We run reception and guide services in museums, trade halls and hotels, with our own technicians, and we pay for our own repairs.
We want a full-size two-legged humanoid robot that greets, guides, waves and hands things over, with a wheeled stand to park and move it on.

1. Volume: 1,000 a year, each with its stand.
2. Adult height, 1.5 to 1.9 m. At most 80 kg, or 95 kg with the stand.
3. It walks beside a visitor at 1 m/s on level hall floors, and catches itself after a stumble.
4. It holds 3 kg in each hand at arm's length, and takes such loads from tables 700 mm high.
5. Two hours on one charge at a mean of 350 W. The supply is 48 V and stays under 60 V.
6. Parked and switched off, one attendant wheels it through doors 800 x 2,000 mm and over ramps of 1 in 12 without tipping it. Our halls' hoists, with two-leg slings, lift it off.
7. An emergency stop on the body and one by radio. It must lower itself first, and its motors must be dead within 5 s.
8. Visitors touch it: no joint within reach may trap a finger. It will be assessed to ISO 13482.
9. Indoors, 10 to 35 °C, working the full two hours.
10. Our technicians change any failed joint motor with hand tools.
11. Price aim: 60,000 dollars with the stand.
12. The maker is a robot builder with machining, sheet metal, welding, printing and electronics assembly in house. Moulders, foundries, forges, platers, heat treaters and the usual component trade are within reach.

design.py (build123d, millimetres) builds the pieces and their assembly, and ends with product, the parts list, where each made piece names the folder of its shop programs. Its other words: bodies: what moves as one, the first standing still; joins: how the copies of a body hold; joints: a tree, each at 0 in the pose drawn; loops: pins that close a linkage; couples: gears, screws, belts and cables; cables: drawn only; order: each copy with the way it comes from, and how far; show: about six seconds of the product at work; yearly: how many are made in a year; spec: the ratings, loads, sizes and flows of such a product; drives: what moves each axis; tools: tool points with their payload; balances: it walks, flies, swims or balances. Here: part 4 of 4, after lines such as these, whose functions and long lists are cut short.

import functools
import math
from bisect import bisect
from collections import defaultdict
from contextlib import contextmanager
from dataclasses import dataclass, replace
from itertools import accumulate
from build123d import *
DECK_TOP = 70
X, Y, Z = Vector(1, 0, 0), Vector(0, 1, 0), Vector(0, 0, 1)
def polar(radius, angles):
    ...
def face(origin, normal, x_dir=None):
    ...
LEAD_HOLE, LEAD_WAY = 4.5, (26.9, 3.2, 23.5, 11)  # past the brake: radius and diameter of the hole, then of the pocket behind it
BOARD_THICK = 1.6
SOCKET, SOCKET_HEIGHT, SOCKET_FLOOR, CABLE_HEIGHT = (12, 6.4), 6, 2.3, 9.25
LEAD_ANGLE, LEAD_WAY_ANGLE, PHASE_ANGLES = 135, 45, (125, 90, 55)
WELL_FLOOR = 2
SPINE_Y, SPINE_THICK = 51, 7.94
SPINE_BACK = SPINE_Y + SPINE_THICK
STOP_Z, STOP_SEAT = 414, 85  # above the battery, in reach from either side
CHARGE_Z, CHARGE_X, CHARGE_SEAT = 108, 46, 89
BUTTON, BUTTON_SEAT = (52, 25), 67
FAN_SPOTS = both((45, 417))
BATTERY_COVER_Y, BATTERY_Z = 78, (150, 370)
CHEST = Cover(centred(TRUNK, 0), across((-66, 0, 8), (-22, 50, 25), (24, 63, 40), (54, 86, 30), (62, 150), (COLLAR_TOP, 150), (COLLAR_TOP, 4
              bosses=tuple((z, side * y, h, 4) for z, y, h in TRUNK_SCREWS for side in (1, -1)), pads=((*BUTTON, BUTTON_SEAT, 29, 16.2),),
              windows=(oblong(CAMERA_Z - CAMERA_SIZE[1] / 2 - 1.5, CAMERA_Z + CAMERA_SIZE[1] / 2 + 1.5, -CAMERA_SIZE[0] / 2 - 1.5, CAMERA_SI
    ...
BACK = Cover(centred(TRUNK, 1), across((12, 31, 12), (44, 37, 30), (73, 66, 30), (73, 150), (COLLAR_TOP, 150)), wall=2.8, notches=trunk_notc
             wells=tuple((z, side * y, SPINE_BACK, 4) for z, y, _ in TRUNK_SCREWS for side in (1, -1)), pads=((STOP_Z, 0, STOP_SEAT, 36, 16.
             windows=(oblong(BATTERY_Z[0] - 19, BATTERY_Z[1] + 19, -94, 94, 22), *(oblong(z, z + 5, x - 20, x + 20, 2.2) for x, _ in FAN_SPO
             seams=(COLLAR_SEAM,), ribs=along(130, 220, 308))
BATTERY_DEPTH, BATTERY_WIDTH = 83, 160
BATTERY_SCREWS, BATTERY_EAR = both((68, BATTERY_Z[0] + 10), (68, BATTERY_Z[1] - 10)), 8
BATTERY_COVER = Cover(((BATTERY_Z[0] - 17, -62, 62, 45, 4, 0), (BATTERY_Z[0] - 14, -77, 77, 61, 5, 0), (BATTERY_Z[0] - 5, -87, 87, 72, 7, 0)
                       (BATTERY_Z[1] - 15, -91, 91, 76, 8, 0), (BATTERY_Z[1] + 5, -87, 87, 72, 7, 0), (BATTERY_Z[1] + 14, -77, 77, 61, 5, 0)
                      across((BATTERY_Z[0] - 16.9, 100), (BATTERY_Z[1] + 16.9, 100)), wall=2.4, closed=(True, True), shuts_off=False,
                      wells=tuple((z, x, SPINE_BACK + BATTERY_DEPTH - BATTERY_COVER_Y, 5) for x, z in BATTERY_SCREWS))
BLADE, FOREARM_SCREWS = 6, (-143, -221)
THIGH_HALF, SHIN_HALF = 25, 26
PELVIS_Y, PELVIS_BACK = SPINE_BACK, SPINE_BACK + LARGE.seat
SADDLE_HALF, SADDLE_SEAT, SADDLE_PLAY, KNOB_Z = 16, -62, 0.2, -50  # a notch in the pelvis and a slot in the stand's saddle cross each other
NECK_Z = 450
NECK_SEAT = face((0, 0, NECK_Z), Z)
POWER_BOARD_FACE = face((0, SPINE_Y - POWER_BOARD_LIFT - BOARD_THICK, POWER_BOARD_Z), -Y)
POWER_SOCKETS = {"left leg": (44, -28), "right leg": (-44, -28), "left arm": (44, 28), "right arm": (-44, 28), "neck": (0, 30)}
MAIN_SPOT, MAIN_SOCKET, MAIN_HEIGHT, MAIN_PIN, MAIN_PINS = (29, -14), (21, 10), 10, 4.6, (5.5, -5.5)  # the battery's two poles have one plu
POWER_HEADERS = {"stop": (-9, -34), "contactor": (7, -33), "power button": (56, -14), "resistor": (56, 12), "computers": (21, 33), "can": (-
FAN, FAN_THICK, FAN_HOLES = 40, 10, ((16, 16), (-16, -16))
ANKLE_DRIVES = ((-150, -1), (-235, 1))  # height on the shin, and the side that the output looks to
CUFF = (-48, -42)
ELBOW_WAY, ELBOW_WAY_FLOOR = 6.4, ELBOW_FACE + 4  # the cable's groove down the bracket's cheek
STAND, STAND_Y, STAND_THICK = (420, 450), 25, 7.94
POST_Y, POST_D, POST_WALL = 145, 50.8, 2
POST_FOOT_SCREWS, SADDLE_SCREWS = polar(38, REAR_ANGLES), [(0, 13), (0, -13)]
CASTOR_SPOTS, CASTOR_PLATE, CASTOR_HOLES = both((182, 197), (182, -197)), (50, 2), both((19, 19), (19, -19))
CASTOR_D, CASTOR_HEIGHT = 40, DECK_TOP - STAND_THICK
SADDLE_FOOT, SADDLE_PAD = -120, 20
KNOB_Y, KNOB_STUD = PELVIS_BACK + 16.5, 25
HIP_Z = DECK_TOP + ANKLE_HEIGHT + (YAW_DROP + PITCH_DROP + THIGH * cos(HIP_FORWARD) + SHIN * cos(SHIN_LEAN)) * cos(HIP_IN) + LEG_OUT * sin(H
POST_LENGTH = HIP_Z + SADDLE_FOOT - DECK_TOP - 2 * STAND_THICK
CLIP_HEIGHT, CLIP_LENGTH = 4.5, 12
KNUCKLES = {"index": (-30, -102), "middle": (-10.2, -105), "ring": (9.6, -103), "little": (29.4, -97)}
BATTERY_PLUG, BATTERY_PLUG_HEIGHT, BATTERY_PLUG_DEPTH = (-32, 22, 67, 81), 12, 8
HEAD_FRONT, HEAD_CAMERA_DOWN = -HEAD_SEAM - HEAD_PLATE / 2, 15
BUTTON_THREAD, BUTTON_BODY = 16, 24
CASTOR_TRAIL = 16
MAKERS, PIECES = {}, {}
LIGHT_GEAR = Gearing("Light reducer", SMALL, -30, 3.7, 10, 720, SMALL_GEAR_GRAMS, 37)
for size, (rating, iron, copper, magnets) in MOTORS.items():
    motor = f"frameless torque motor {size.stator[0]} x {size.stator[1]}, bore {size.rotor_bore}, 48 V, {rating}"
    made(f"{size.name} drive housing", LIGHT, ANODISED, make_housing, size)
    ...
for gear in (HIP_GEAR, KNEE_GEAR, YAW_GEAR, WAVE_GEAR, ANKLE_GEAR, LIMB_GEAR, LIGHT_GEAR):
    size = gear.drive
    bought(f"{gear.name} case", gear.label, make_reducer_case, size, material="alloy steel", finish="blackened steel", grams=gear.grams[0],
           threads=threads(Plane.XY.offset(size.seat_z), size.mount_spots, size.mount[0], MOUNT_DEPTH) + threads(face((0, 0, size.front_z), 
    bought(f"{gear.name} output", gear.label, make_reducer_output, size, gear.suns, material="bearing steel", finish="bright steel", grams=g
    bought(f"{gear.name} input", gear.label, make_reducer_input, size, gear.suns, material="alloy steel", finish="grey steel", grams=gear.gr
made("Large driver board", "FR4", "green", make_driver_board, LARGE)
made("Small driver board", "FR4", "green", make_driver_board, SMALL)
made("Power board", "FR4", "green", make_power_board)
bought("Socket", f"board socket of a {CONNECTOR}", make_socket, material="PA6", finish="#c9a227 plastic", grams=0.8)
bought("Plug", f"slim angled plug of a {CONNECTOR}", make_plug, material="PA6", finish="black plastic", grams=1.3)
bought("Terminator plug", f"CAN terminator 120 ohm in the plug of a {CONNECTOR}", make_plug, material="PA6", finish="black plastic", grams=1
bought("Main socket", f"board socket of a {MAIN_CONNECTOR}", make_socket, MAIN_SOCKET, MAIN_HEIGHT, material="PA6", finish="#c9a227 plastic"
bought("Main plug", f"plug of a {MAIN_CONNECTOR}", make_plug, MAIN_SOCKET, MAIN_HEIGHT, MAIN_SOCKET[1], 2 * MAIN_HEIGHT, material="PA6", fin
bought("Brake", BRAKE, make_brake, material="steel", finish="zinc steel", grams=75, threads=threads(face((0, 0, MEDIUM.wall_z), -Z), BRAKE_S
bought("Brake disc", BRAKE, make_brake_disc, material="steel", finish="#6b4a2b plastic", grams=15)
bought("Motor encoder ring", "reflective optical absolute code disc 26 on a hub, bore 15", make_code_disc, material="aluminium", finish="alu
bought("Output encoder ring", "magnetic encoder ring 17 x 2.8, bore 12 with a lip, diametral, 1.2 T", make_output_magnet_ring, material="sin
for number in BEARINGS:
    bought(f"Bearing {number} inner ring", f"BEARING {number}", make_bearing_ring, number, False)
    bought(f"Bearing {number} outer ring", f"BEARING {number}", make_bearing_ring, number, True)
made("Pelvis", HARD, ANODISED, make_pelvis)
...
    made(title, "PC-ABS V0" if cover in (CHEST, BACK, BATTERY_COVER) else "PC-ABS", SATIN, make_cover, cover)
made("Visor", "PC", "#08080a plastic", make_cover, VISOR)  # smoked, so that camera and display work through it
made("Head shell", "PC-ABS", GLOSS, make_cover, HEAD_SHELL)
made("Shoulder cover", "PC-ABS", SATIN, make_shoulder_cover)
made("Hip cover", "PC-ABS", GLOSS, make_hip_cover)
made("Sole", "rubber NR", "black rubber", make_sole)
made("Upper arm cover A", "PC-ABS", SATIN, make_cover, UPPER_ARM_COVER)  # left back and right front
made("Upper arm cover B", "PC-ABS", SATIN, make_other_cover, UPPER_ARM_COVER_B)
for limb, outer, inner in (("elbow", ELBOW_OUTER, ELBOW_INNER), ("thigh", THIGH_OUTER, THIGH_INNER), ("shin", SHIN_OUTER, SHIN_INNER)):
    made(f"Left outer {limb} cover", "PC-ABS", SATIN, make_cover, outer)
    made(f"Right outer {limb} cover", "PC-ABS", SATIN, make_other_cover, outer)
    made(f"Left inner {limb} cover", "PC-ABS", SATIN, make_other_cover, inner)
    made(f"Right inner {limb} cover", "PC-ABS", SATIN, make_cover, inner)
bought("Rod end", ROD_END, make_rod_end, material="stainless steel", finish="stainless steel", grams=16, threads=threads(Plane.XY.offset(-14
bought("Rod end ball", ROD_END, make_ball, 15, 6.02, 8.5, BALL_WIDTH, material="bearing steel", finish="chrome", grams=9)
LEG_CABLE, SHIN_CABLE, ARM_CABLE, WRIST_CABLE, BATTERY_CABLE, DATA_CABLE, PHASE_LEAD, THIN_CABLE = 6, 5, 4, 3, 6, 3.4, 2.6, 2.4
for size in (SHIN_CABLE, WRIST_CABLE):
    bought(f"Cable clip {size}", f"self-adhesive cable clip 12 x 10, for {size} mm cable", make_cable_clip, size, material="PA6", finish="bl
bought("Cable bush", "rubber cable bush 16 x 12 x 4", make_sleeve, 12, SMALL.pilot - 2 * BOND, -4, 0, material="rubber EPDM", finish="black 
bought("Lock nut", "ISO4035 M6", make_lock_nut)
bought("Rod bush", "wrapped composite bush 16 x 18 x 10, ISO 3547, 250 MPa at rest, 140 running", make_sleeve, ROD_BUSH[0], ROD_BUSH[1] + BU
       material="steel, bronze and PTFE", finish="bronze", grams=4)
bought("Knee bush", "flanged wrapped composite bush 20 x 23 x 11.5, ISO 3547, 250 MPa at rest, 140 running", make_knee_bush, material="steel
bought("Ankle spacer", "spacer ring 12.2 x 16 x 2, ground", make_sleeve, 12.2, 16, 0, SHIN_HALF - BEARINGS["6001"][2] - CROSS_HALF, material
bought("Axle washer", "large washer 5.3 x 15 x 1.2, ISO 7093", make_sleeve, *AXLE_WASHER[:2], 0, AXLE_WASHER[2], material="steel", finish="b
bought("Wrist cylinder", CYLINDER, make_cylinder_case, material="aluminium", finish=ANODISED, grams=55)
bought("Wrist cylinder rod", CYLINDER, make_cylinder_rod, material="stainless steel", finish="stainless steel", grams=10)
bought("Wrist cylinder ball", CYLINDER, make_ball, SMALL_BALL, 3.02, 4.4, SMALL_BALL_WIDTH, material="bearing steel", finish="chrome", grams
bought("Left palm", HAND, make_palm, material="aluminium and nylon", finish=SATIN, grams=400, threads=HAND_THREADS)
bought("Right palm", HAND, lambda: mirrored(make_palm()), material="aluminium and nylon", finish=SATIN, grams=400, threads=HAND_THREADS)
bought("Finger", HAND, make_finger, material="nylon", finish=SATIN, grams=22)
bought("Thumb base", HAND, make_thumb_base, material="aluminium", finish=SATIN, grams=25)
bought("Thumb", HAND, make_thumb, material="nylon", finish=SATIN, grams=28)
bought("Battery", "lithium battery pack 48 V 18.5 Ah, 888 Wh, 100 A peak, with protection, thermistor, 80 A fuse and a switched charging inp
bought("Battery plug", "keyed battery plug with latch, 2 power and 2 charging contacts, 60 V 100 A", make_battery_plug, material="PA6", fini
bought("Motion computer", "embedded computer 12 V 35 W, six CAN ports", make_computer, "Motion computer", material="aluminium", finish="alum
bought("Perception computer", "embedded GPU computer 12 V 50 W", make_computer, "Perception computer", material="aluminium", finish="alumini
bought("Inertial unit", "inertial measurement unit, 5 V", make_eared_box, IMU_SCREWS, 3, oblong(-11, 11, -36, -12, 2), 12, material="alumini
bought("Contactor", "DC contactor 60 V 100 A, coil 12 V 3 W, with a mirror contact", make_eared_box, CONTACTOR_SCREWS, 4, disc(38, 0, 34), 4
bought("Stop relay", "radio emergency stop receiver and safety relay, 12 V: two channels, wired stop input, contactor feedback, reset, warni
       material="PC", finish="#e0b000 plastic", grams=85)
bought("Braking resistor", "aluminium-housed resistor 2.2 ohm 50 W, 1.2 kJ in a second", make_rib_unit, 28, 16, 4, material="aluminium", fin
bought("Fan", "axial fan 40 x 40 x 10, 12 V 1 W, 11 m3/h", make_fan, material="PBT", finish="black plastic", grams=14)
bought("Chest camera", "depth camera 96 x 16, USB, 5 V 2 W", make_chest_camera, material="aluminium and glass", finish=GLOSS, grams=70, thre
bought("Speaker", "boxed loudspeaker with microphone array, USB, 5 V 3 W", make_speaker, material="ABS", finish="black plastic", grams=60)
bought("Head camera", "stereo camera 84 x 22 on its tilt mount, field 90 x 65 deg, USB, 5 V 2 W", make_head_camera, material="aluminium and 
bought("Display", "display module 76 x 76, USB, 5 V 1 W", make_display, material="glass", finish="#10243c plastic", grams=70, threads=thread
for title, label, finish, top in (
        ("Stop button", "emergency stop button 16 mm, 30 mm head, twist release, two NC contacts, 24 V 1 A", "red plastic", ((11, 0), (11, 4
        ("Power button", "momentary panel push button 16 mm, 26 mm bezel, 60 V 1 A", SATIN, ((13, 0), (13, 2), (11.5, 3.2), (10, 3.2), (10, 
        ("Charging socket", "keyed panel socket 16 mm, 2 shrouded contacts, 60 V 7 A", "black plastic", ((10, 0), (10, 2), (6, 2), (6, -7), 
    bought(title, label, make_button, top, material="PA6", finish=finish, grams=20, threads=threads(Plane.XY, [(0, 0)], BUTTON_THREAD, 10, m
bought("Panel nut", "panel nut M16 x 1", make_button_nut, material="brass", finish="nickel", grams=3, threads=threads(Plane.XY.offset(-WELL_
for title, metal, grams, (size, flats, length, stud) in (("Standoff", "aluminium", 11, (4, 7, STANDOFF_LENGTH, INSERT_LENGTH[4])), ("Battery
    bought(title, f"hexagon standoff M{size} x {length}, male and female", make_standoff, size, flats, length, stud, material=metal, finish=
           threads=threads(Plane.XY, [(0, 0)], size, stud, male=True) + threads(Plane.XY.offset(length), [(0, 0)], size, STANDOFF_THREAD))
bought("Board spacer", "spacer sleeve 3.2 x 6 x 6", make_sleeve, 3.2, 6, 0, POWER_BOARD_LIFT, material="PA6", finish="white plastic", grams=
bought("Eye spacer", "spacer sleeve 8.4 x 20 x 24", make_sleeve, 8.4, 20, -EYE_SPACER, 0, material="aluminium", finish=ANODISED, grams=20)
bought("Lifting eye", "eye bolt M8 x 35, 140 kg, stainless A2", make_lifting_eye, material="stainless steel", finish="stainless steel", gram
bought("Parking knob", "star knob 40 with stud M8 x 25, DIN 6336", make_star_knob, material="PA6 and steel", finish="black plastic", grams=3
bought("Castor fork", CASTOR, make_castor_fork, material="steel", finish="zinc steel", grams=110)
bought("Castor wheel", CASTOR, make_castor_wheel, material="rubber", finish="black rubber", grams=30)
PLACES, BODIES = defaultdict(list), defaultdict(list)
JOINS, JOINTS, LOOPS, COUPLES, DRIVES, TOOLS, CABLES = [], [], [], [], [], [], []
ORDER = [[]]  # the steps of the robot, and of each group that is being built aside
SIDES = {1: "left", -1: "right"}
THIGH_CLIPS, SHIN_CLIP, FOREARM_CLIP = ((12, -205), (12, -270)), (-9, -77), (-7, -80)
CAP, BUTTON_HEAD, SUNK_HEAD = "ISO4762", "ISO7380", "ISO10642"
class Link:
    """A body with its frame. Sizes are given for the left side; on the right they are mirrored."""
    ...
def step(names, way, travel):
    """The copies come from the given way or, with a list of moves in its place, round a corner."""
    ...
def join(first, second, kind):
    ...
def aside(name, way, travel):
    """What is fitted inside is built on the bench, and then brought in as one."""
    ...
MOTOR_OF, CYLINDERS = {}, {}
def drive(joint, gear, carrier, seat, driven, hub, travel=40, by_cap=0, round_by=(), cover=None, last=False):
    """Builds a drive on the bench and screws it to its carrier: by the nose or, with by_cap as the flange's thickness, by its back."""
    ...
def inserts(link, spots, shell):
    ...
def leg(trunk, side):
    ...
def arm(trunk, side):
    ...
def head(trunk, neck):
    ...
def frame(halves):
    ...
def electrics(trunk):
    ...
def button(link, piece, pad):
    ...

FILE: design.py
def trunk_covers(trunk):
    chest, back = (trunk.within(face((0, 0, 0), way, Z)) for way in (-Y, Y))
    with aside("chest", -Y, 170):
        inserts(chest, CHEST.bosses, chest.fit("Chest", Z, 0))
        button(chest, "Power button", CHEST.pads[0])
        step([chest.within(face(boss[:3], -Z)).put("Standoff") for boss in CHEST.bosses], Y, 20)
    with aside("back", Y, 120):
        back.fit("Back", Z, 0)
        for piece, pad in zip(("Stop button", "Charging socket"), BACK.pads):
            button(back, piece, pad)
    back.screws(Plane.XY.offset(SPINE_BACK + WELL_FLOOR), [well[:2] for well in BACK.wells], 4, WELL_FLOOR + SPINE_THICK, 11)
    with aside("battery", Y, 70):
        battery = trunk.fit("Battery", Y, 0)
        join(trunk.fit("Battery plug", -Z, BATTERY_PLUG_DEPTH + 2), battery, "press")  # latched
    # the standoffs clamp the pack's ears and carry the cover, so that a fall on the back goes past the cells into the spine
    step([trunk.within(face((x, SPINE_BACK + BATTERY_EAR, z), Y)).put("Battery standoff") for x, z in BATTERY_SCREWS], Y, 20)
    back.within(Pos(0, 0, BATTERY_COVER_Y)).fit("Battery cover", Z, 70)
    back.screws(Plane.XY.offset(SPINE_BACK + BATTERY_DEPTH + WELL_FLOOR), [well[:2] for well in BATTERY_COVER.wells], 5, WELL_FLOOR, 8)


def stand(floor, trunk):
    floor.within(Pos(0, STAND_Y, CASTOR_HEIGHT)).fit("Stand deck", Z, 0)
    for x, y in CASTOR_SPOTS:
        fork = floor.within(Pos(x, y + STAND_Y, CASTOR_HEIGHT))
        step([fork.put("Castor fork"), fork.within(face((0, CASTOR_TRAIL, CASTOR_D / 2 - CASTOR_HEIGHT), X)).put("Castor wheel")], -Z, 12)
        fork.screws(face((0, 0, -CASTOR_PLATE[1]), -Z), CASTOR_HOLES, 5, CASTOR_PLATE[1], 8.1, BUTTON_HEAD)
    base = floor.within(Pos(0, POST_Y, DECK_TOP))
    with aside("post", Z, 30):
        tube = base.within(Pos(0, 0, STAND_THICK)).fit("Post", Z, 0)
        join(base.fit("Post foot", -Z, 20), tube, "weld")  # MIG fillet all round
        join(base.within(Pos(0, 0, STAND_THICK + POST_LENGTH)).fit("Post top", Z, 20), tube, "weld")
    base.screws(Plane.XY.offset(STAND_THICK), POST_FOOT_SCREWS, 6, STAND_THICK, 8.1)
    trunk.fit("Saddle", Z, 30)
    trunk.screws(Plane.XY.offset(SADDLE_FOOT + SADDLE_PAD), [(x, y + POST_Y) for x, y in SADDLE_SCREWS], 8, SADDLE_PAD, 10)


HALVES = {side: Link("trunk", Pos(0, 0, HIP_Z), side) for side in SIDES}
TRUNK_LINK = HALVES[1]
stand(Link("trunk", Location()), TRUNK_LINK)
with aside("robot", [Z * 40, Y * -300], 0):
    frame(HALVES)
    NECK = TRUNK_LINK.joint("neck yaw", "neck", (0, 0, NECK_Z), Z, 0, (-70, 70))
    LEGS = {side: leg(half, side) for side, half in HALVES.items()}
    ARMS = {side: arm(half, side) for side, half in HALVES.items()}
    DRIVES.append({**drive("neck yaw", LIGHT_GEAR, TRUNK_LINK, NECK_SEAT, NECK, Plane.XY, 20, round_by=(Y * -200,)), "speed": 360})
    electrics(TRUNK_LINK)
    HEAD = head(TRUNK_LINK, NECK)
    trunk_covers(TRUNK_LINK)
TRUNK_LINK.within(face((0, KNOB_Y, KNOB_Z), Y)).fit("Parking knob", Z, KNOB_STUD + 2)  # locks the robot in the saddle; with it out, the robot is hoisted off by its eyes


# ---------------------------------------------------------------- the harness
BEND = 3.1  # radius, in diameters


def on(link, *corners):
    return [(link, corner) for corner in corners]


def cable(d, *corners, finish="black rubber"):
    """A cable through corners (link, point), bent round each of them."""
    points = [link.point(*spot) for link, spot in corners]
    ways = [(b - a).normalized() for a, b in zip(points, points[1:])]
    through = [[corners[0][0].name, points[0], ways[0]]]
    for (link, _), p, a, b in zip(corners[1:], points[1:], ways, ways[1:]):
        half = math.radians(a.get_angle(b)) / 2
        reach = max(BEND * d * math.tan(half), d)
        middle = p + (b - a) * (reach * math.tan(half / 2) / (b - a).length)
        for point, way in ((p - a * reach, a), (middle, (a + b).normalized()), (p + b * reach, b)):
            if (point - through[-1][1]).length > d / 2:
                through.append([link.name, point, way])
    CABLES.append({"d": d, "finish": finish, "through": [*through, [corners[-1][0].name, points[-1], ways[-1]]]})


def behind(joint, x=0, y=0):
    """A spot behind a drive, level with its plugs; x is -1 at the inlet and 1 at the outlet."""
    case, size = MOTOR_OF[joint]
    return case, (x * size.plug_x, y, size.board_z - BOARD_THICK - CABLE_HEIGHT)


def inlet(joint):
    return behind(joint, -1)


def onward(joint, lane=0):
    """From a drive's outlet into its hollow shaft."""
    return behind(joint, 1, lane), behind(joint, 0, lane)


def power_board(name):
    spot = (*POWER_SOCKETS[name], CABLE_HEIGHT) if name in POWER_SOCKETS else (*POWER_HEADERS[name], 0)
    return TRUNK_LINK.within(POWER_BOARD_FACE), spot


def leg_cables(name, trunk, hip, fork, thigh, shin):
    (upper, _), _ = ANKLE_DRIVES
    cable(LEG_CABLE, power_board(f"{name} leg"), *on(trunk, (44, 34, 80), (46, 30, 0), (3.5, 30, 0), (3.5, 130, 0)), inlet(f"{name} hip roll"))
    cable(LEG_CABLE, *onward(f"{name} hip roll"), *on(hip, (0, 47, 0), (-6, 47, 48)), inlet(f"{name} hip yaw"))
    cable(LEG_CABLE, behind(f"{name} hip yaw", 1), behind(f"{name} hip yaw", -0.1), *on(fork, (1.7, 0, -13), (-79, 0, -9), (-71, -3, -52)), inlet(f"{name} hip pitch"))
    cable(LEG_CABLE, *onward(f"{name} hip pitch"), behind(f"{name} knee crank"), inlet(f"{name} knee crank"))
    (y, first), (_, last), (u, clip), on_thigh, on_shin = *THIGH_CLIPS, SHIN_CLIP, THIGH_HALF + CLIP_HEIGHT, SHIN_HALF + CLIP_HEIGHT
    cable(SHIN_CABLE, behind(f"{name} knee crank", 1), *on(thigh, (87.5, 28, -66), (on_thigh, y, first + 14), (on_thigh, y, last - 14), (32, 10, -335)),
          *on(shin, (32, u, -42), (on_shin, u, clip + 12), (on_shin, u, clip - 12), (34, -12, -112)), inlet(f"{name} upper ankle crank"))
    cable(SHIN_CABLE, *onward(f"{name} upper ankle crank"), *on(shin, (-39, 0, upper), (-37, -2, -195)), inlet(f"{name} lower ankle crank"))


def link_cable(link, start, end, lane=0):
    cable(ARM_CABLE, *onward(start, lane), *on(link, (0, -lane, -20), (-32, 0, -88)), inlet(end))


def arm_cables(name, trunk, shoulder, upper, lower, elbow, forearm, palm):
    cable(ARM_CABLE, power_board(f"{name} arm"), *on(trunk, (47, -2, 184), (52, -22, 260), (47, -20, 350)), inlet(f"{name} shoulder pitch"))
    cable(ARM_CABLE, *onward(f"{name} shoulder pitch"), *on(shoulder, (-46.5, 0, 0), (-46.5, 43, 0)), inlet(f"{name} shoulder roll"))
    cable(ARM_CABLE, *onward(f"{name} shoulder roll"), *on(upper, (0, -50.5, 0), (0, -50.5, -52)), inlet(f"{name} arm yaw"))
    link_cable(lower, f"{name} arm yaw", f"{name} elbow")
    groove = ELBOW_WAY_FLOOR + ARM_CABLE / 2 + 0.2
    cable(ARM_CABLE, *onward(f"{name} elbow"), *on(elbow, (groove, 0, 3), (groove, 0, sum(CUFF) / 2)), inlet(f"{name} forearm roll"))  # along the elbow's axis, where it twists and doesn't bend
    for way, which in ((-1, "front"), (1, "rear")):
        cable(WRIST_CABLE, *onward(f"{name} forearm roll", 3.2 * way), *on(forearm, (0, 3.2 * way, -13), (4, 23 * way, -15), (8, 24 * way, -42)), (CYLINDERS[f"{name} {which} wrist"], (0, 0, -34)))
    (x, clip), y = FOREARM_CLIP, BLADE + CLIP_HEIGHT
    cable(WRIST_CABLE, *onward(f"{name} forearm roll"), *on(forearm, (0, 0, -13), (-9, 17, -17), (x, y, clip + 12), (x, y, clip - 12), (-8, 13, -122), (-19, 13, -143)), (palm, (-15, 10, -5)))


def trunk_cables(trunk):
    low, link = BATTERY_Z[0] - BATTERY_PLUG_HEIGHT, NECK.within(Rot(X=180))
    plus, minus = ([(trunk.within(POWER_BOARD_FACE), (MAIN_SPOT[0], MAIN_SPOT[1] + pin, z)) for z in (50 + pin, 2 * MAIN_HEIGHT)] for pin in MAIN_PINS)
    cable(BATTERY_CABLE, *on(trunk, (-24, 74, low), (-24, 74, 102), (-24, 0, 102)), *minus)
    cable(BATTERY_CABLE, *on(trunk, (14, 74, low), (14, 74, 102), (10, 28, 102), (6, 28, 52)), finish="red rubber")
    cable(DATA_CABLE, *on(trunk, (CHARGE_X, CHARGE_SEAT - BUTTON_BODY + 4, CHARGE_Z + 7), (CHARGE_X, 69, low + 6), (BATTERY_PLUG[1], 72, low + 6)))
    cable(BATTERY_CABLE, *on(trunk, (4, 18, 52), (24, -14, 95)), *plus, finish="red rubber")
    cable(DATA_CABLE, *on(trunk, (-8, 30, 51), (-4, 24, 90), (7, 22, 115)), power_board("contactor"))
    cable(DATA_CABLE, *on(trunk, (0, 68, STOP_Z - 7), (0, 68, 385), (-100, 68, 385), (-100, 68, 275), (-98, 42, 275)))
    cable(DATA_CABLE, *on(trunk, (-94, 4, 222), (-94, -24, 185), (-9, -12, 114)), power_board("stop"))
    cable(THIN_CABLE, *on(trunk, (-100, 10, 222), (-100, -32, 180), (-30, -20, 85), (-12, 20, 48)))  # the contactor's mirror contact
    cable(THIN_CABLE, *on(trunk, (-94, -2, 250), (-94, -18, 250), (-67, -18, 250), (-67, 30, 250), (-58, 30, 250)))  # the relay's warning to the motion computer
    cable(SHIN_CABLE, *on(trunk, (91, 14, 222), (95, -22, 185), (56, -22, 160)), power_board("resistor"))
    cable(THIN_CABLE, *on(trunk, (-BUTTON[1], BUTTON_BODY - BUTTON_SEAT, BUTTON[0]), (-BUTTON[1], -28, BUTTON[0]), (56, -20, 134)), power_board("power button"))
    cable(ARM_CABLE, power_board("computers"), *on(trunk, (21, 24, 181), (21, 20, 193)))
    cable(ARM_CABLE, power_board("can"), *on(trunk, (-22, 24, 182), (-22, 19, 193)))
    cable(ARM_CABLE, power_board("computers"), *on(trunk, (24, -2, 181), (30, -2, 274)))
    cable(ARM_CABLE, *on(trunk, (-30, 30, 264), (-30, 30, 274)), finish="blue rubber")
    cable(THIN_CABLE, *on(trunk, (0, PELVIS_Y - 12, -24), (0, -8, -24), (-36, -10, 100), (-34, 20, 192)))
    cable(DATA_CABLE, *on(trunk, (40, -76, 440), (40, -76, 400), (30, -30, 340), (27, 3, 340)))
    cable(DATA_CABLE, *on(trunk, (-18, -52, 408), (-18, -52, 380), (-27, -30, 340), (-27, 3, 340)))
    for x, z in FAN_SPOTS:
        for u, colour in ((x - 1, "red"), (x + 1, "black")):
            cable(1.5, *on(trunk, (u, 64, z - FAN / 2), (u, 64, 375), (u, 38, 375), (u, 38, 362)), finish=f"{colour} rubber")
    cable(ARM_CABLE, power_board("neck"), *on(trunk, (0, -20, 183), (-14, -20, 372)), inlet("neck yaw"))
    link_cable(link, "neck yaw", "neck pitch", -2)
    cable(DATA_CABLE, (trunk, (0, 2.2, 362)), *on(link, (0, -2.2, -24), (-41, -8, -100), (-41, -6, -130)), *on(HEAD, (-41, 0, 25), (-6, 0, 86), (0, HEAD_FRONT - 36, 86)))
    cable(THIN_CABLE, *on(HEAD, (0, HEAD_FRONT - 37, 81), (0, HEAD_FRONT - 30, 40), (0, HEAD_FRONT - 50, 40)))


def drive_leads(case, size):
    """From the windings, and from the brake, to the driver board."""
    def spots(angle, *corners):
        return on(case, *((*polar(r, [angle * case.side])[0], z) for r, z in corners))

    if size.brake:
        cable(THIN_CABLE, *spots(LEAD_WAY_ANGLE, (LEAD_WAY[0], size.stack_foot - size.stator[2]), (LEAD_WAY[0], size.room_z - 1), (LEAD_WAY[2], size.board_z)))
        cable(2, *spots(LEAD_ANGLE, (size.lead_r, size.wall_z), (size.lead_r, size.board_z)))
    else:
        for angle in size.lead_angles:
            cable(PHASE_LEAD if size.large else THIN_CABLE, *spots(angle, (size.stator[3] / 2 + 1.3, size.wall_z + 3.5), (size.lead_r, size.wall_z - 0.5), (size.lead_r, size.board_z)))


for side, half in HALVES.items():
    leg_cables(SIDES[side], half, *LEGS[side])
    arm_cables(SIDES[side], half, *ARMS[side])
trunk_cables(TRUNK_LINK)
for motor in MOTOR_OF.values():
    drive_leads(*motor)


def pose(side, **angles):
    return {f"{SIDES[side]} {joint.replace('_', ' ')}": angle for joint, angle in angles.items()}


def grip(side, share):
    return pose(side, **{f"{finger}_finger": 60 * share for finger in KNUCKLES}, thumb_swing=20 * share, thumb=-10 * share)


def knee_up(side, share):
    return pose(side, hip_pitch=42 * share, knee=55 * share, ankle_pitch=13 * share, hip_roll=4 * share, ankle_roll=-4 * share, hip_yaw=8 * share)


SHOW = [
    {"move": {**pose(-1, shoulder_pitch=40, shoulder_roll=12, elbow=45, forearm_roll=-30, wrist_pitch=-15), **pose(1, shoulder_roll=15, elbow=30), "neck yaw": -25, "neck pitch": 10}, "seconds": 1.2},
    {"move": {**grip(-1, 1), **pose(-1, wrist_pitch=10, wrist_yaw=10)}, "seconds": 0.6},
    {"move": {**pose(-1, shoulder_pitch=15, elbow=90, arm_yaw=20), **pose(1, shoulder_pitch=120, shoulder_roll=25, elbow=55, forearm_roll=60), **knee_up(1, 1), "neck yaw": 20, "neck pitch": -5}, "seconds": 1.4},
    {"move": {**pose(1, arm_yaw=30, wrist_pitch=-20, wrist_yaw=-15), **knee_up(1, 0)}, "seconds": 0.8},
    {"move": {**pose(1, arm_yaw=-25, wrist_pitch=15, wrist_yaw=15), **knee_up(-1, 1), "neck yaw": 0}, "seconds": 0.9},
    {"move": {**pose(1, shoulder_pitch=15, shoulder_roll=12, elbow=90, arm_yaw=0, forearm_roll=0), **grip(1, 1), **knee_up(-1, 0), "neck pitch": 0}, "seconds": 1.3},
]


def copies(name):
    piece = MAKERS[name]()
    return [place * piece for place in PLACES[name]]


if __name__ == "__main__":
    assembly = Compound(children=[
        *copies("Stand deck"),  # Stand deck
        *copies("Castor fork"),  # Castor fork
        *copies("Castor wheel"),  # Castor wheel
        *copies("Button screw M5x10"),  # Button screw M5x10
        *copies("Post"),  # Post
        *copies("Post foot"),  # Post foot
        *copies("Post top"),  # Post top
        *copies("Cap screw M6x16"),  # Cap screw M6x16
        *copies("Saddle"),  # Saddle
        *copies("Cap screw M8x30"),  # Cap screw M8x30
        *copies("Spine"),  # Spine
        *copies("Pin 4x12"),  # Pin 4x12
        *copies("Spine rib"),  # Spine rib
        *copies("Countersunk screw M5x20"),  # Countersunk screw M5x20
        *copies("Pelvis"),  # Pelvis
        *copies("Cap screw M6x30"),  # Cap screw M6x30
        *copies("Neck deck"),  # Neck deck
        *copies("Left shoulder plate"),  # Left shoulder plate
        *copies("Countersunk screw M4x16"),  # Countersunk screw M4x16
        *copies("Right shoulder plate"),  # Right shoulder plate
        *copies("Cap screw M4x16"),  # Cap screw M4x16
        *copies("Large drive housing"),  # Large drive housing
        *copies("Bearing 6802 inner ring"),  # Bearing 6802 inner ring
        *copies("Bearing 6802 outer ring"),  # Bearing 6802 outer ring
        *copies("Large stator"),  # Large stator
        *copies("Large windings"),  # Large windings
        *copies("Large rotor shaft"),  # Large rotor shaft
        *copies("Large rotor"),  # Large rotor
        *copies("Hip reducer case"),  # Hip reducer case
        *copies("Hip reducer output"),  # Hip reducer output
        *copies("Hip reducer input"),  # Hip reducer input
        *copies("Motor encoder ring"),  # Motor encoder ring
        *copies("Output encoder ring"),  # Output encoder ring
        *copies("Large driver board"),  # Large driver board
        *copies("Socket"),  # Socket
        *copies("Plug"),  # Plug
        *copies("Cap screw M2x5"),  # Cap screw M2x5
        *copies("Large drive cap"),  # Large drive cap
        *copies("Cap screw M3x50"),  # Cap screw M3x50
        *copies("Cap screw M5x10"),  # Cap screw M5x10
        *copies("Hip roll bracket"),  # Hip roll bracket
        *copies("Cap screw M6x22"),  # Cap screw M6x22
        *copies("Medium drive housing"),  # Medium drive housing
        *copies("Brake"),  # Brake
        *copies("Brake disc"),  # Brake disc
        *copies("Cap screw M2x10"),  # Cap screw M2x10
        *copies("Medium stator"),  # Medium stator
        *copies("Medium windings"),  # Medium windings
        *copies("Medium rotor shaft"),  # Medium rotor shaft
        *copies("Medium rotor"),  # Medium rotor
        *copies("Yaw reducer case"),  # Yaw reducer case
        *copies("Yaw reducer output"),  # Yaw reducer output
        *copies("Yaw reducer input"),  # Yaw reducer input
        *copies("Small driver board"),  # Small driver board
        *copies("Medium drive cap"),  # Medium drive cap
        *copies("Cap screw M3x55"),  # Cap screw M3x55
        *copies("Cap screw M4x14"),  # Cap screw M4x14
        *copies("Hip yaw bracket"),  # Hip yaw bracket
        *copies("Cap screw M5x16"),  # Cap screw M5x16
        *copies("Hip cover"),  # Hip cover
        *copies("Button screw M3x16"),  # Button screw M3x16
        *copies("Left inner thigh"),  # Left inner thigh
        *copies("Knee bush"),  # Knee bush
        *copies("Pin 6x16"),  # Pin 6x16
        *copies("Countersunk screw M6x14"),  # Countersunk screw M6x14
        *copies("Left shin"),  # Left shin
        *copies("Knee pin"),  # Knee pin
        *copies("Knee rod"),  # Knee rod
        *copies("Rod bush"),  # Rod bush
        *copies("Knee rod pin"),  # Knee rod pin
        *copies("Small drive housing"),  # Small drive housing
        *copies("Small stator"),  # Small stator
        *copies("Small windings"),  # Small windings
        *copies("Small rotor shaft"),  # Small rotor shaft
        *copies("Small rotor"),  # Small rotor
        *copies("Ankle reducer case"),  # Ankle reducer case
        *copies("Ankle reducer output"),  # Ankle reducer output
        *copies("Ankle reducer input"),  # Ankle reducer input
        *copies("Small drive cap"),  # Small drive cap
        *copies("Cap screw M3x40"),  # Cap screw M3x40
        *copies("Cap screw M3x10"),  # Cap screw M3x10
        *copies("Ankle crank"),  # Ankle crank
        *copies("Countersunk screw M4x12"),  # Countersunk screw M4x12
        *copies("Terminator plug"),  # Terminator plug
        *copies("Ankle cross"),  # Ankle cross
        *copies("Heel block"),  # Heel block
        *copies("Bearing 6001 inner ring"),  # Bearing 6001 inner ring
        *copies("Bearing 6001 outer ring"),  # Bearing 6001 outer ring
        *copies("Toe block"),  # Toe block
        *copies("Foot plate"),  # Foot plate
        *copies("Countersunk screw M5x16"),  # Countersunk screw M5x16
        *copies("Shoe"),  # Shoe
        *copies("Insert M4"),  # Insert M4
        *copies("Countersunk screw M4x14"),  # Countersunk screw M4x14
        *copies("Sole"),  # Sole
        *copies("Heel bar"),  # Heel bar
        *copies("Ankle axle"),  # Ankle axle
        *copies("Ankle spacer"),  # Ankle spacer
        *copies("Axle washer"),  # Axle washer
        *copies("Button screw M5x12"),  # Button screw M5x12
        *copies("Long ankle rod"),  # Long ankle rod
        *copies("Rod end"),  # Rod end
        *copies("Rod end ball"),  # Rod end ball
        *copies("Lock nut"),  # Lock nut
        *copies("Button screw M6x20"),  # Button screw M6x20
        *copies("Button screw M6x25"),  # Button screw M6x25
        *copies("Short ankle rod"),  # Short ankle rod
        *copies("Left outer thigh"),  # Left outer thigh
        *copies("Knee reducer case"),  # Knee reducer case
        *copies("Knee reducer output"),  # Knee reducer output
        *copies("Knee reducer input"),  # Knee reducer input
        *copies("Knee crank"),  # Knee crank
        *copies("Cap screw M5x20"),  # Cap screw M5x20
        *copies("Cable clip 5"),  # Cable clip 5
        *copies("Left outer shin cover"),  # Left outer shin cover
        *copies("Left inner shin cover"),  # Left inner shin cover
        *copies("Left outer thigh cover"),  # Left outer thigh cover
        *copies("Left inner thigh cover"),  # Left inner thigh cover
        *copies("Cap screw M4x60"),  # Cap screw M4x60
        *copies("Right inner thigh"),  # Right inner thigh
        *copies("Right shin"),  # Right shin
        *copies("Right outer thigh"),  # Right outer thigh
        *copies("Right outer shin cover"),  # Right outer shin cover
        *copies("Right inner shin cover"),  # Right inner shin cover
        *copies("Right outer thigh cover"),  # Right outer thigh cover
        *copies("Right inner thigh cover"),  # Right inner thigh cover
        *copies("Strain wave reducer case"),  # Strain wave reducer case
        *copies("Strain wave reducer output"),  # Strain wave reducer output
        *copies("Strain wave reducer input"),  # Strain wave reducer input
        *copies("Cap screw M4x10"),  # Cap screw M4x10
        *copies("Shoulder bracket"),  # Shoulder bracket
        *copies("Shoulder cover"),  # Shoulder cover
        *copies("Upper arm bracket"),  # Upper arm bracket
        *copies("Limb reducer case"),  # Limb reducer case

        *copies("Limb reducer output"),  # Limb reducer output
        *copies("Limb reducer input"),  # Limb reducer input
        *copies("Cap screw M3x22"),  # Cap screw M3x22
        *copies("Arm link"),  # Arm link
        *copies("Cable bush"),  # Cable bush
        *copies("Elbow bracket"),  # Elbow bracket
        *copies("Light reducer case"),  # Light reducer case
        *copies("Light reducer output"),  # Light reducer output
        *copies("Light reducer input"),  # Light reducer input
        *copies("Cap screw M3x20"),  # Cap screw M3x20
        *copies("Forearm link"),  # Forearm link
        *copies("Cap screw M4x12"),  # Cap screw M4x12
        *copies("Cable clip 3"),  # Cable clip 3
        *copies("Left palm"),  # Left palm
        *copies("Finger"),  # Finger
        *copies("Thumb base"),  # Thumb base
        *copies("Thumb"),  # Thumb
        *copies("Hand flange"),  # Hand flange
        *copies("Wrist knuckle"),  # Wrist knuckle
        *copies("Pin 4x20"),  # Pin 4x20
        *copies("Pin 4x16"),  # Pin 4x16
        *copies("Wrist cylinder"),  # Wrist cylinder
        *copies("Wrist cylinder rod"),  # Wrist cylinder rod
        *copies("Wrist cylinder ball"),  # Wrist cylinder ball
        *copies("Button screw M3x20"),  # Button screw M3x20
        *copies("Forearm front cover"),  # Forearm front cover
        *copies("Insert M3"),  # Insert M3
        *copies("Forearm back cover"),  # Forearm back cover
        *copies("Left outer elbow cover"),  # Left outer elbow cover
        *copies("Left inner elbow cover"),  # Left inner elbow cover
        *copies("Cap screw M3x35"),  # Cap screw M3x35
        *copies("Upper arm cover A"),  # Upper arm cover A
        *copies("Cap screw M3x8"),  # Cap screw M3x8
        *copies("Upper arm cover B"),  # Upper arm cover B
        *copies("Right palm"),  # Right palm
        *copies("Right outer elbow cover"),  # Right outer elbow cover
        *copies("Right inner elbow cover"),  # Right inner elbow cover
        *copies("Board spacer"),  # Board spacer
        *copies("Power board"),  # Power board
        *copies("Main socket"),  # Main socket
        *copies("Main plug"),  # Main plug
        *copies("Cap screw M3x14"),  # Cap screw M3x14
        *copies("Motion computer"),  # Motion computer
        *copies("Perception computer"),  # Perception computer
        *copies("Inertial unit"),  # Inertial unit
        *copies("Contactor"),  # Contactor
        *copies("Braking resistor"),  # Braking resistor
        *copies("Stop relay"),  # Stop relay
        *copies("Fan"),  # Fan
        *copies("Cap screw M3x16"),  # Cap screw M3x16
        *copies("Speaker"),  # Speaker
        *copies("Chest camera"),  # Chest camera
        *copies("Eye spacer"),  # Eye spacer
        *copies("Lifting eye"),  # Lifting eye
        *copies("Head frame"),  # Head frame
        *copies("Head camera"),  # Head camera
        *copies("Cap screw M3x12"),  # Cap screw M3x12
        *copies("Display"),  # Display
        *copies("Visor"),  # Visor
        *copies("Head shell"),  # Head shell
        *copies("Chest"),  # Chest
        *copies("Power button"),  # Power button
        *copies("Panel nut"),  # Panel nut
        *copies("Standoff"),  # Standoff
        *copies("Back"),  # Back
        *copies("Stop button"),  # Stop button
        *copies("Charging socket"),  # Charging socket
        *copies("Cap screw M4x20"),  # Cap screw M4x20
        *copies("Battery"),  # Battery
        *copies("Battery plug"),  # Battery plug
        *copies("Battery standoff"),  # Battery standoff
        *copies("Battery cover"),  # Battery cover
        *copies("Parking knob"),  # Parking knob
    ])

product = {
    "name": "Full-size bipedal humanoid robot on its stand",
    "yearly": 1000,
    "pieces": PIECES,
    "bodies": dict(BODIES),
    "joins": JOINS,
    "joints": JOINTS,
    "loops": LOOPS,
    "couples": COUPLES,
    "drives": DRIVES,
    "tools": TOOLS,
    "balances": True,
    # Rails
    #   48 V battery, 18.5 Ah, 80 A fuse, 10 mm2 wires: from its plug through the contactor to the power board's 90 A plug. Ahead of the contactor a 5 A fuse feeds two converters,
    #   and a 2 A fuse the precharge. It is charged at 5 A through the socket on the back.
    #   48 V motor bus, behind the contactor, which closes only when 10 ohms have filled the bus to 85 %. Above 57 V a chopper puts up to 1.5 kW into the braking resistor.
    #   Five branches with time-lag fuses: 30 A a leg, 10 A an arm, 5 A for the neck. The controller holds them to 25, 8 and 3 A in the mean, lets a leg have 50 A (2.4 kW) for
    #   a second, and keeps the sum under the pack's 100 A: peak torque and top speed don't come together, nor in all drives at once.
    #   12 V 5 A twice, one converter for each computer. The power button starts them; the motion computer switches them off only after a long press, with the robot parked.
    #   The motion computer's also feeds the stop relay, and through its two contacts the precharge and the contactor's coil. The stop button or the attendant's radio button
    #   trips the relay: it warns the motion computer, which crouches, and after 3 s opens the contactor whatever the computer does. The brakes of shoulders and hip yaw fall in,
    #   the other joints go limp, and the computers stay on. The relay resets only by hand, and only if the mirror contact says that the contactor has opened.
    #   5 V, from the computers' USB ports: cameras, display, speaker and inertial unit. The fans take 12 V from the perception computer.
    # Each branch is one cable with two PTFE power cores and a CAN pair from the motion computer, with 120 ohms at both ends. It goes from driver board to driver board, through
    # the hollow shafts and past the knee's axis. Currents are those in the windings, rated and for one second.
    #   Leg (2.5 mm2, from the knee on 1.5 mm2): hip roll, hip pitch and knee (21 and 59 A) on large driver boards; hip yaw (5.5 and 15.5 A) and both ankle drives (3.4 and 9.5 A) on small ones.
    #   Arm (1 mm2): shoulder pitch and roll (5.5 and 15.5 A), arm yaw, elbow and forearm roll (3.4 and 9.5 A) on small driver boards; then (0.5 mm2) both wrist cylinders
    #   and the hand, which have their own drivers and sockets; their three leads share the plug at the forearm's drive.
    #   Neck (1 mm2): yaw and pitch (3.4 and 9.5 A) on small driver boards.
    # In each drive the three motor leads, and the brake's two, pass the housing's wall to its board, which also carries both encoders' sensors and a thermistor.
    "cables": CABLES,
    "order": ORDER[0],
    "show": SHOW,
    "spec": {"size": [None, None, 1690 + DECK_TOP], "grams": 86000, "volts": 48, "watts": 350, "run_hours": 2},  # estimates; of the mass, about 70 kg is the robot and 16 kg the stand
}
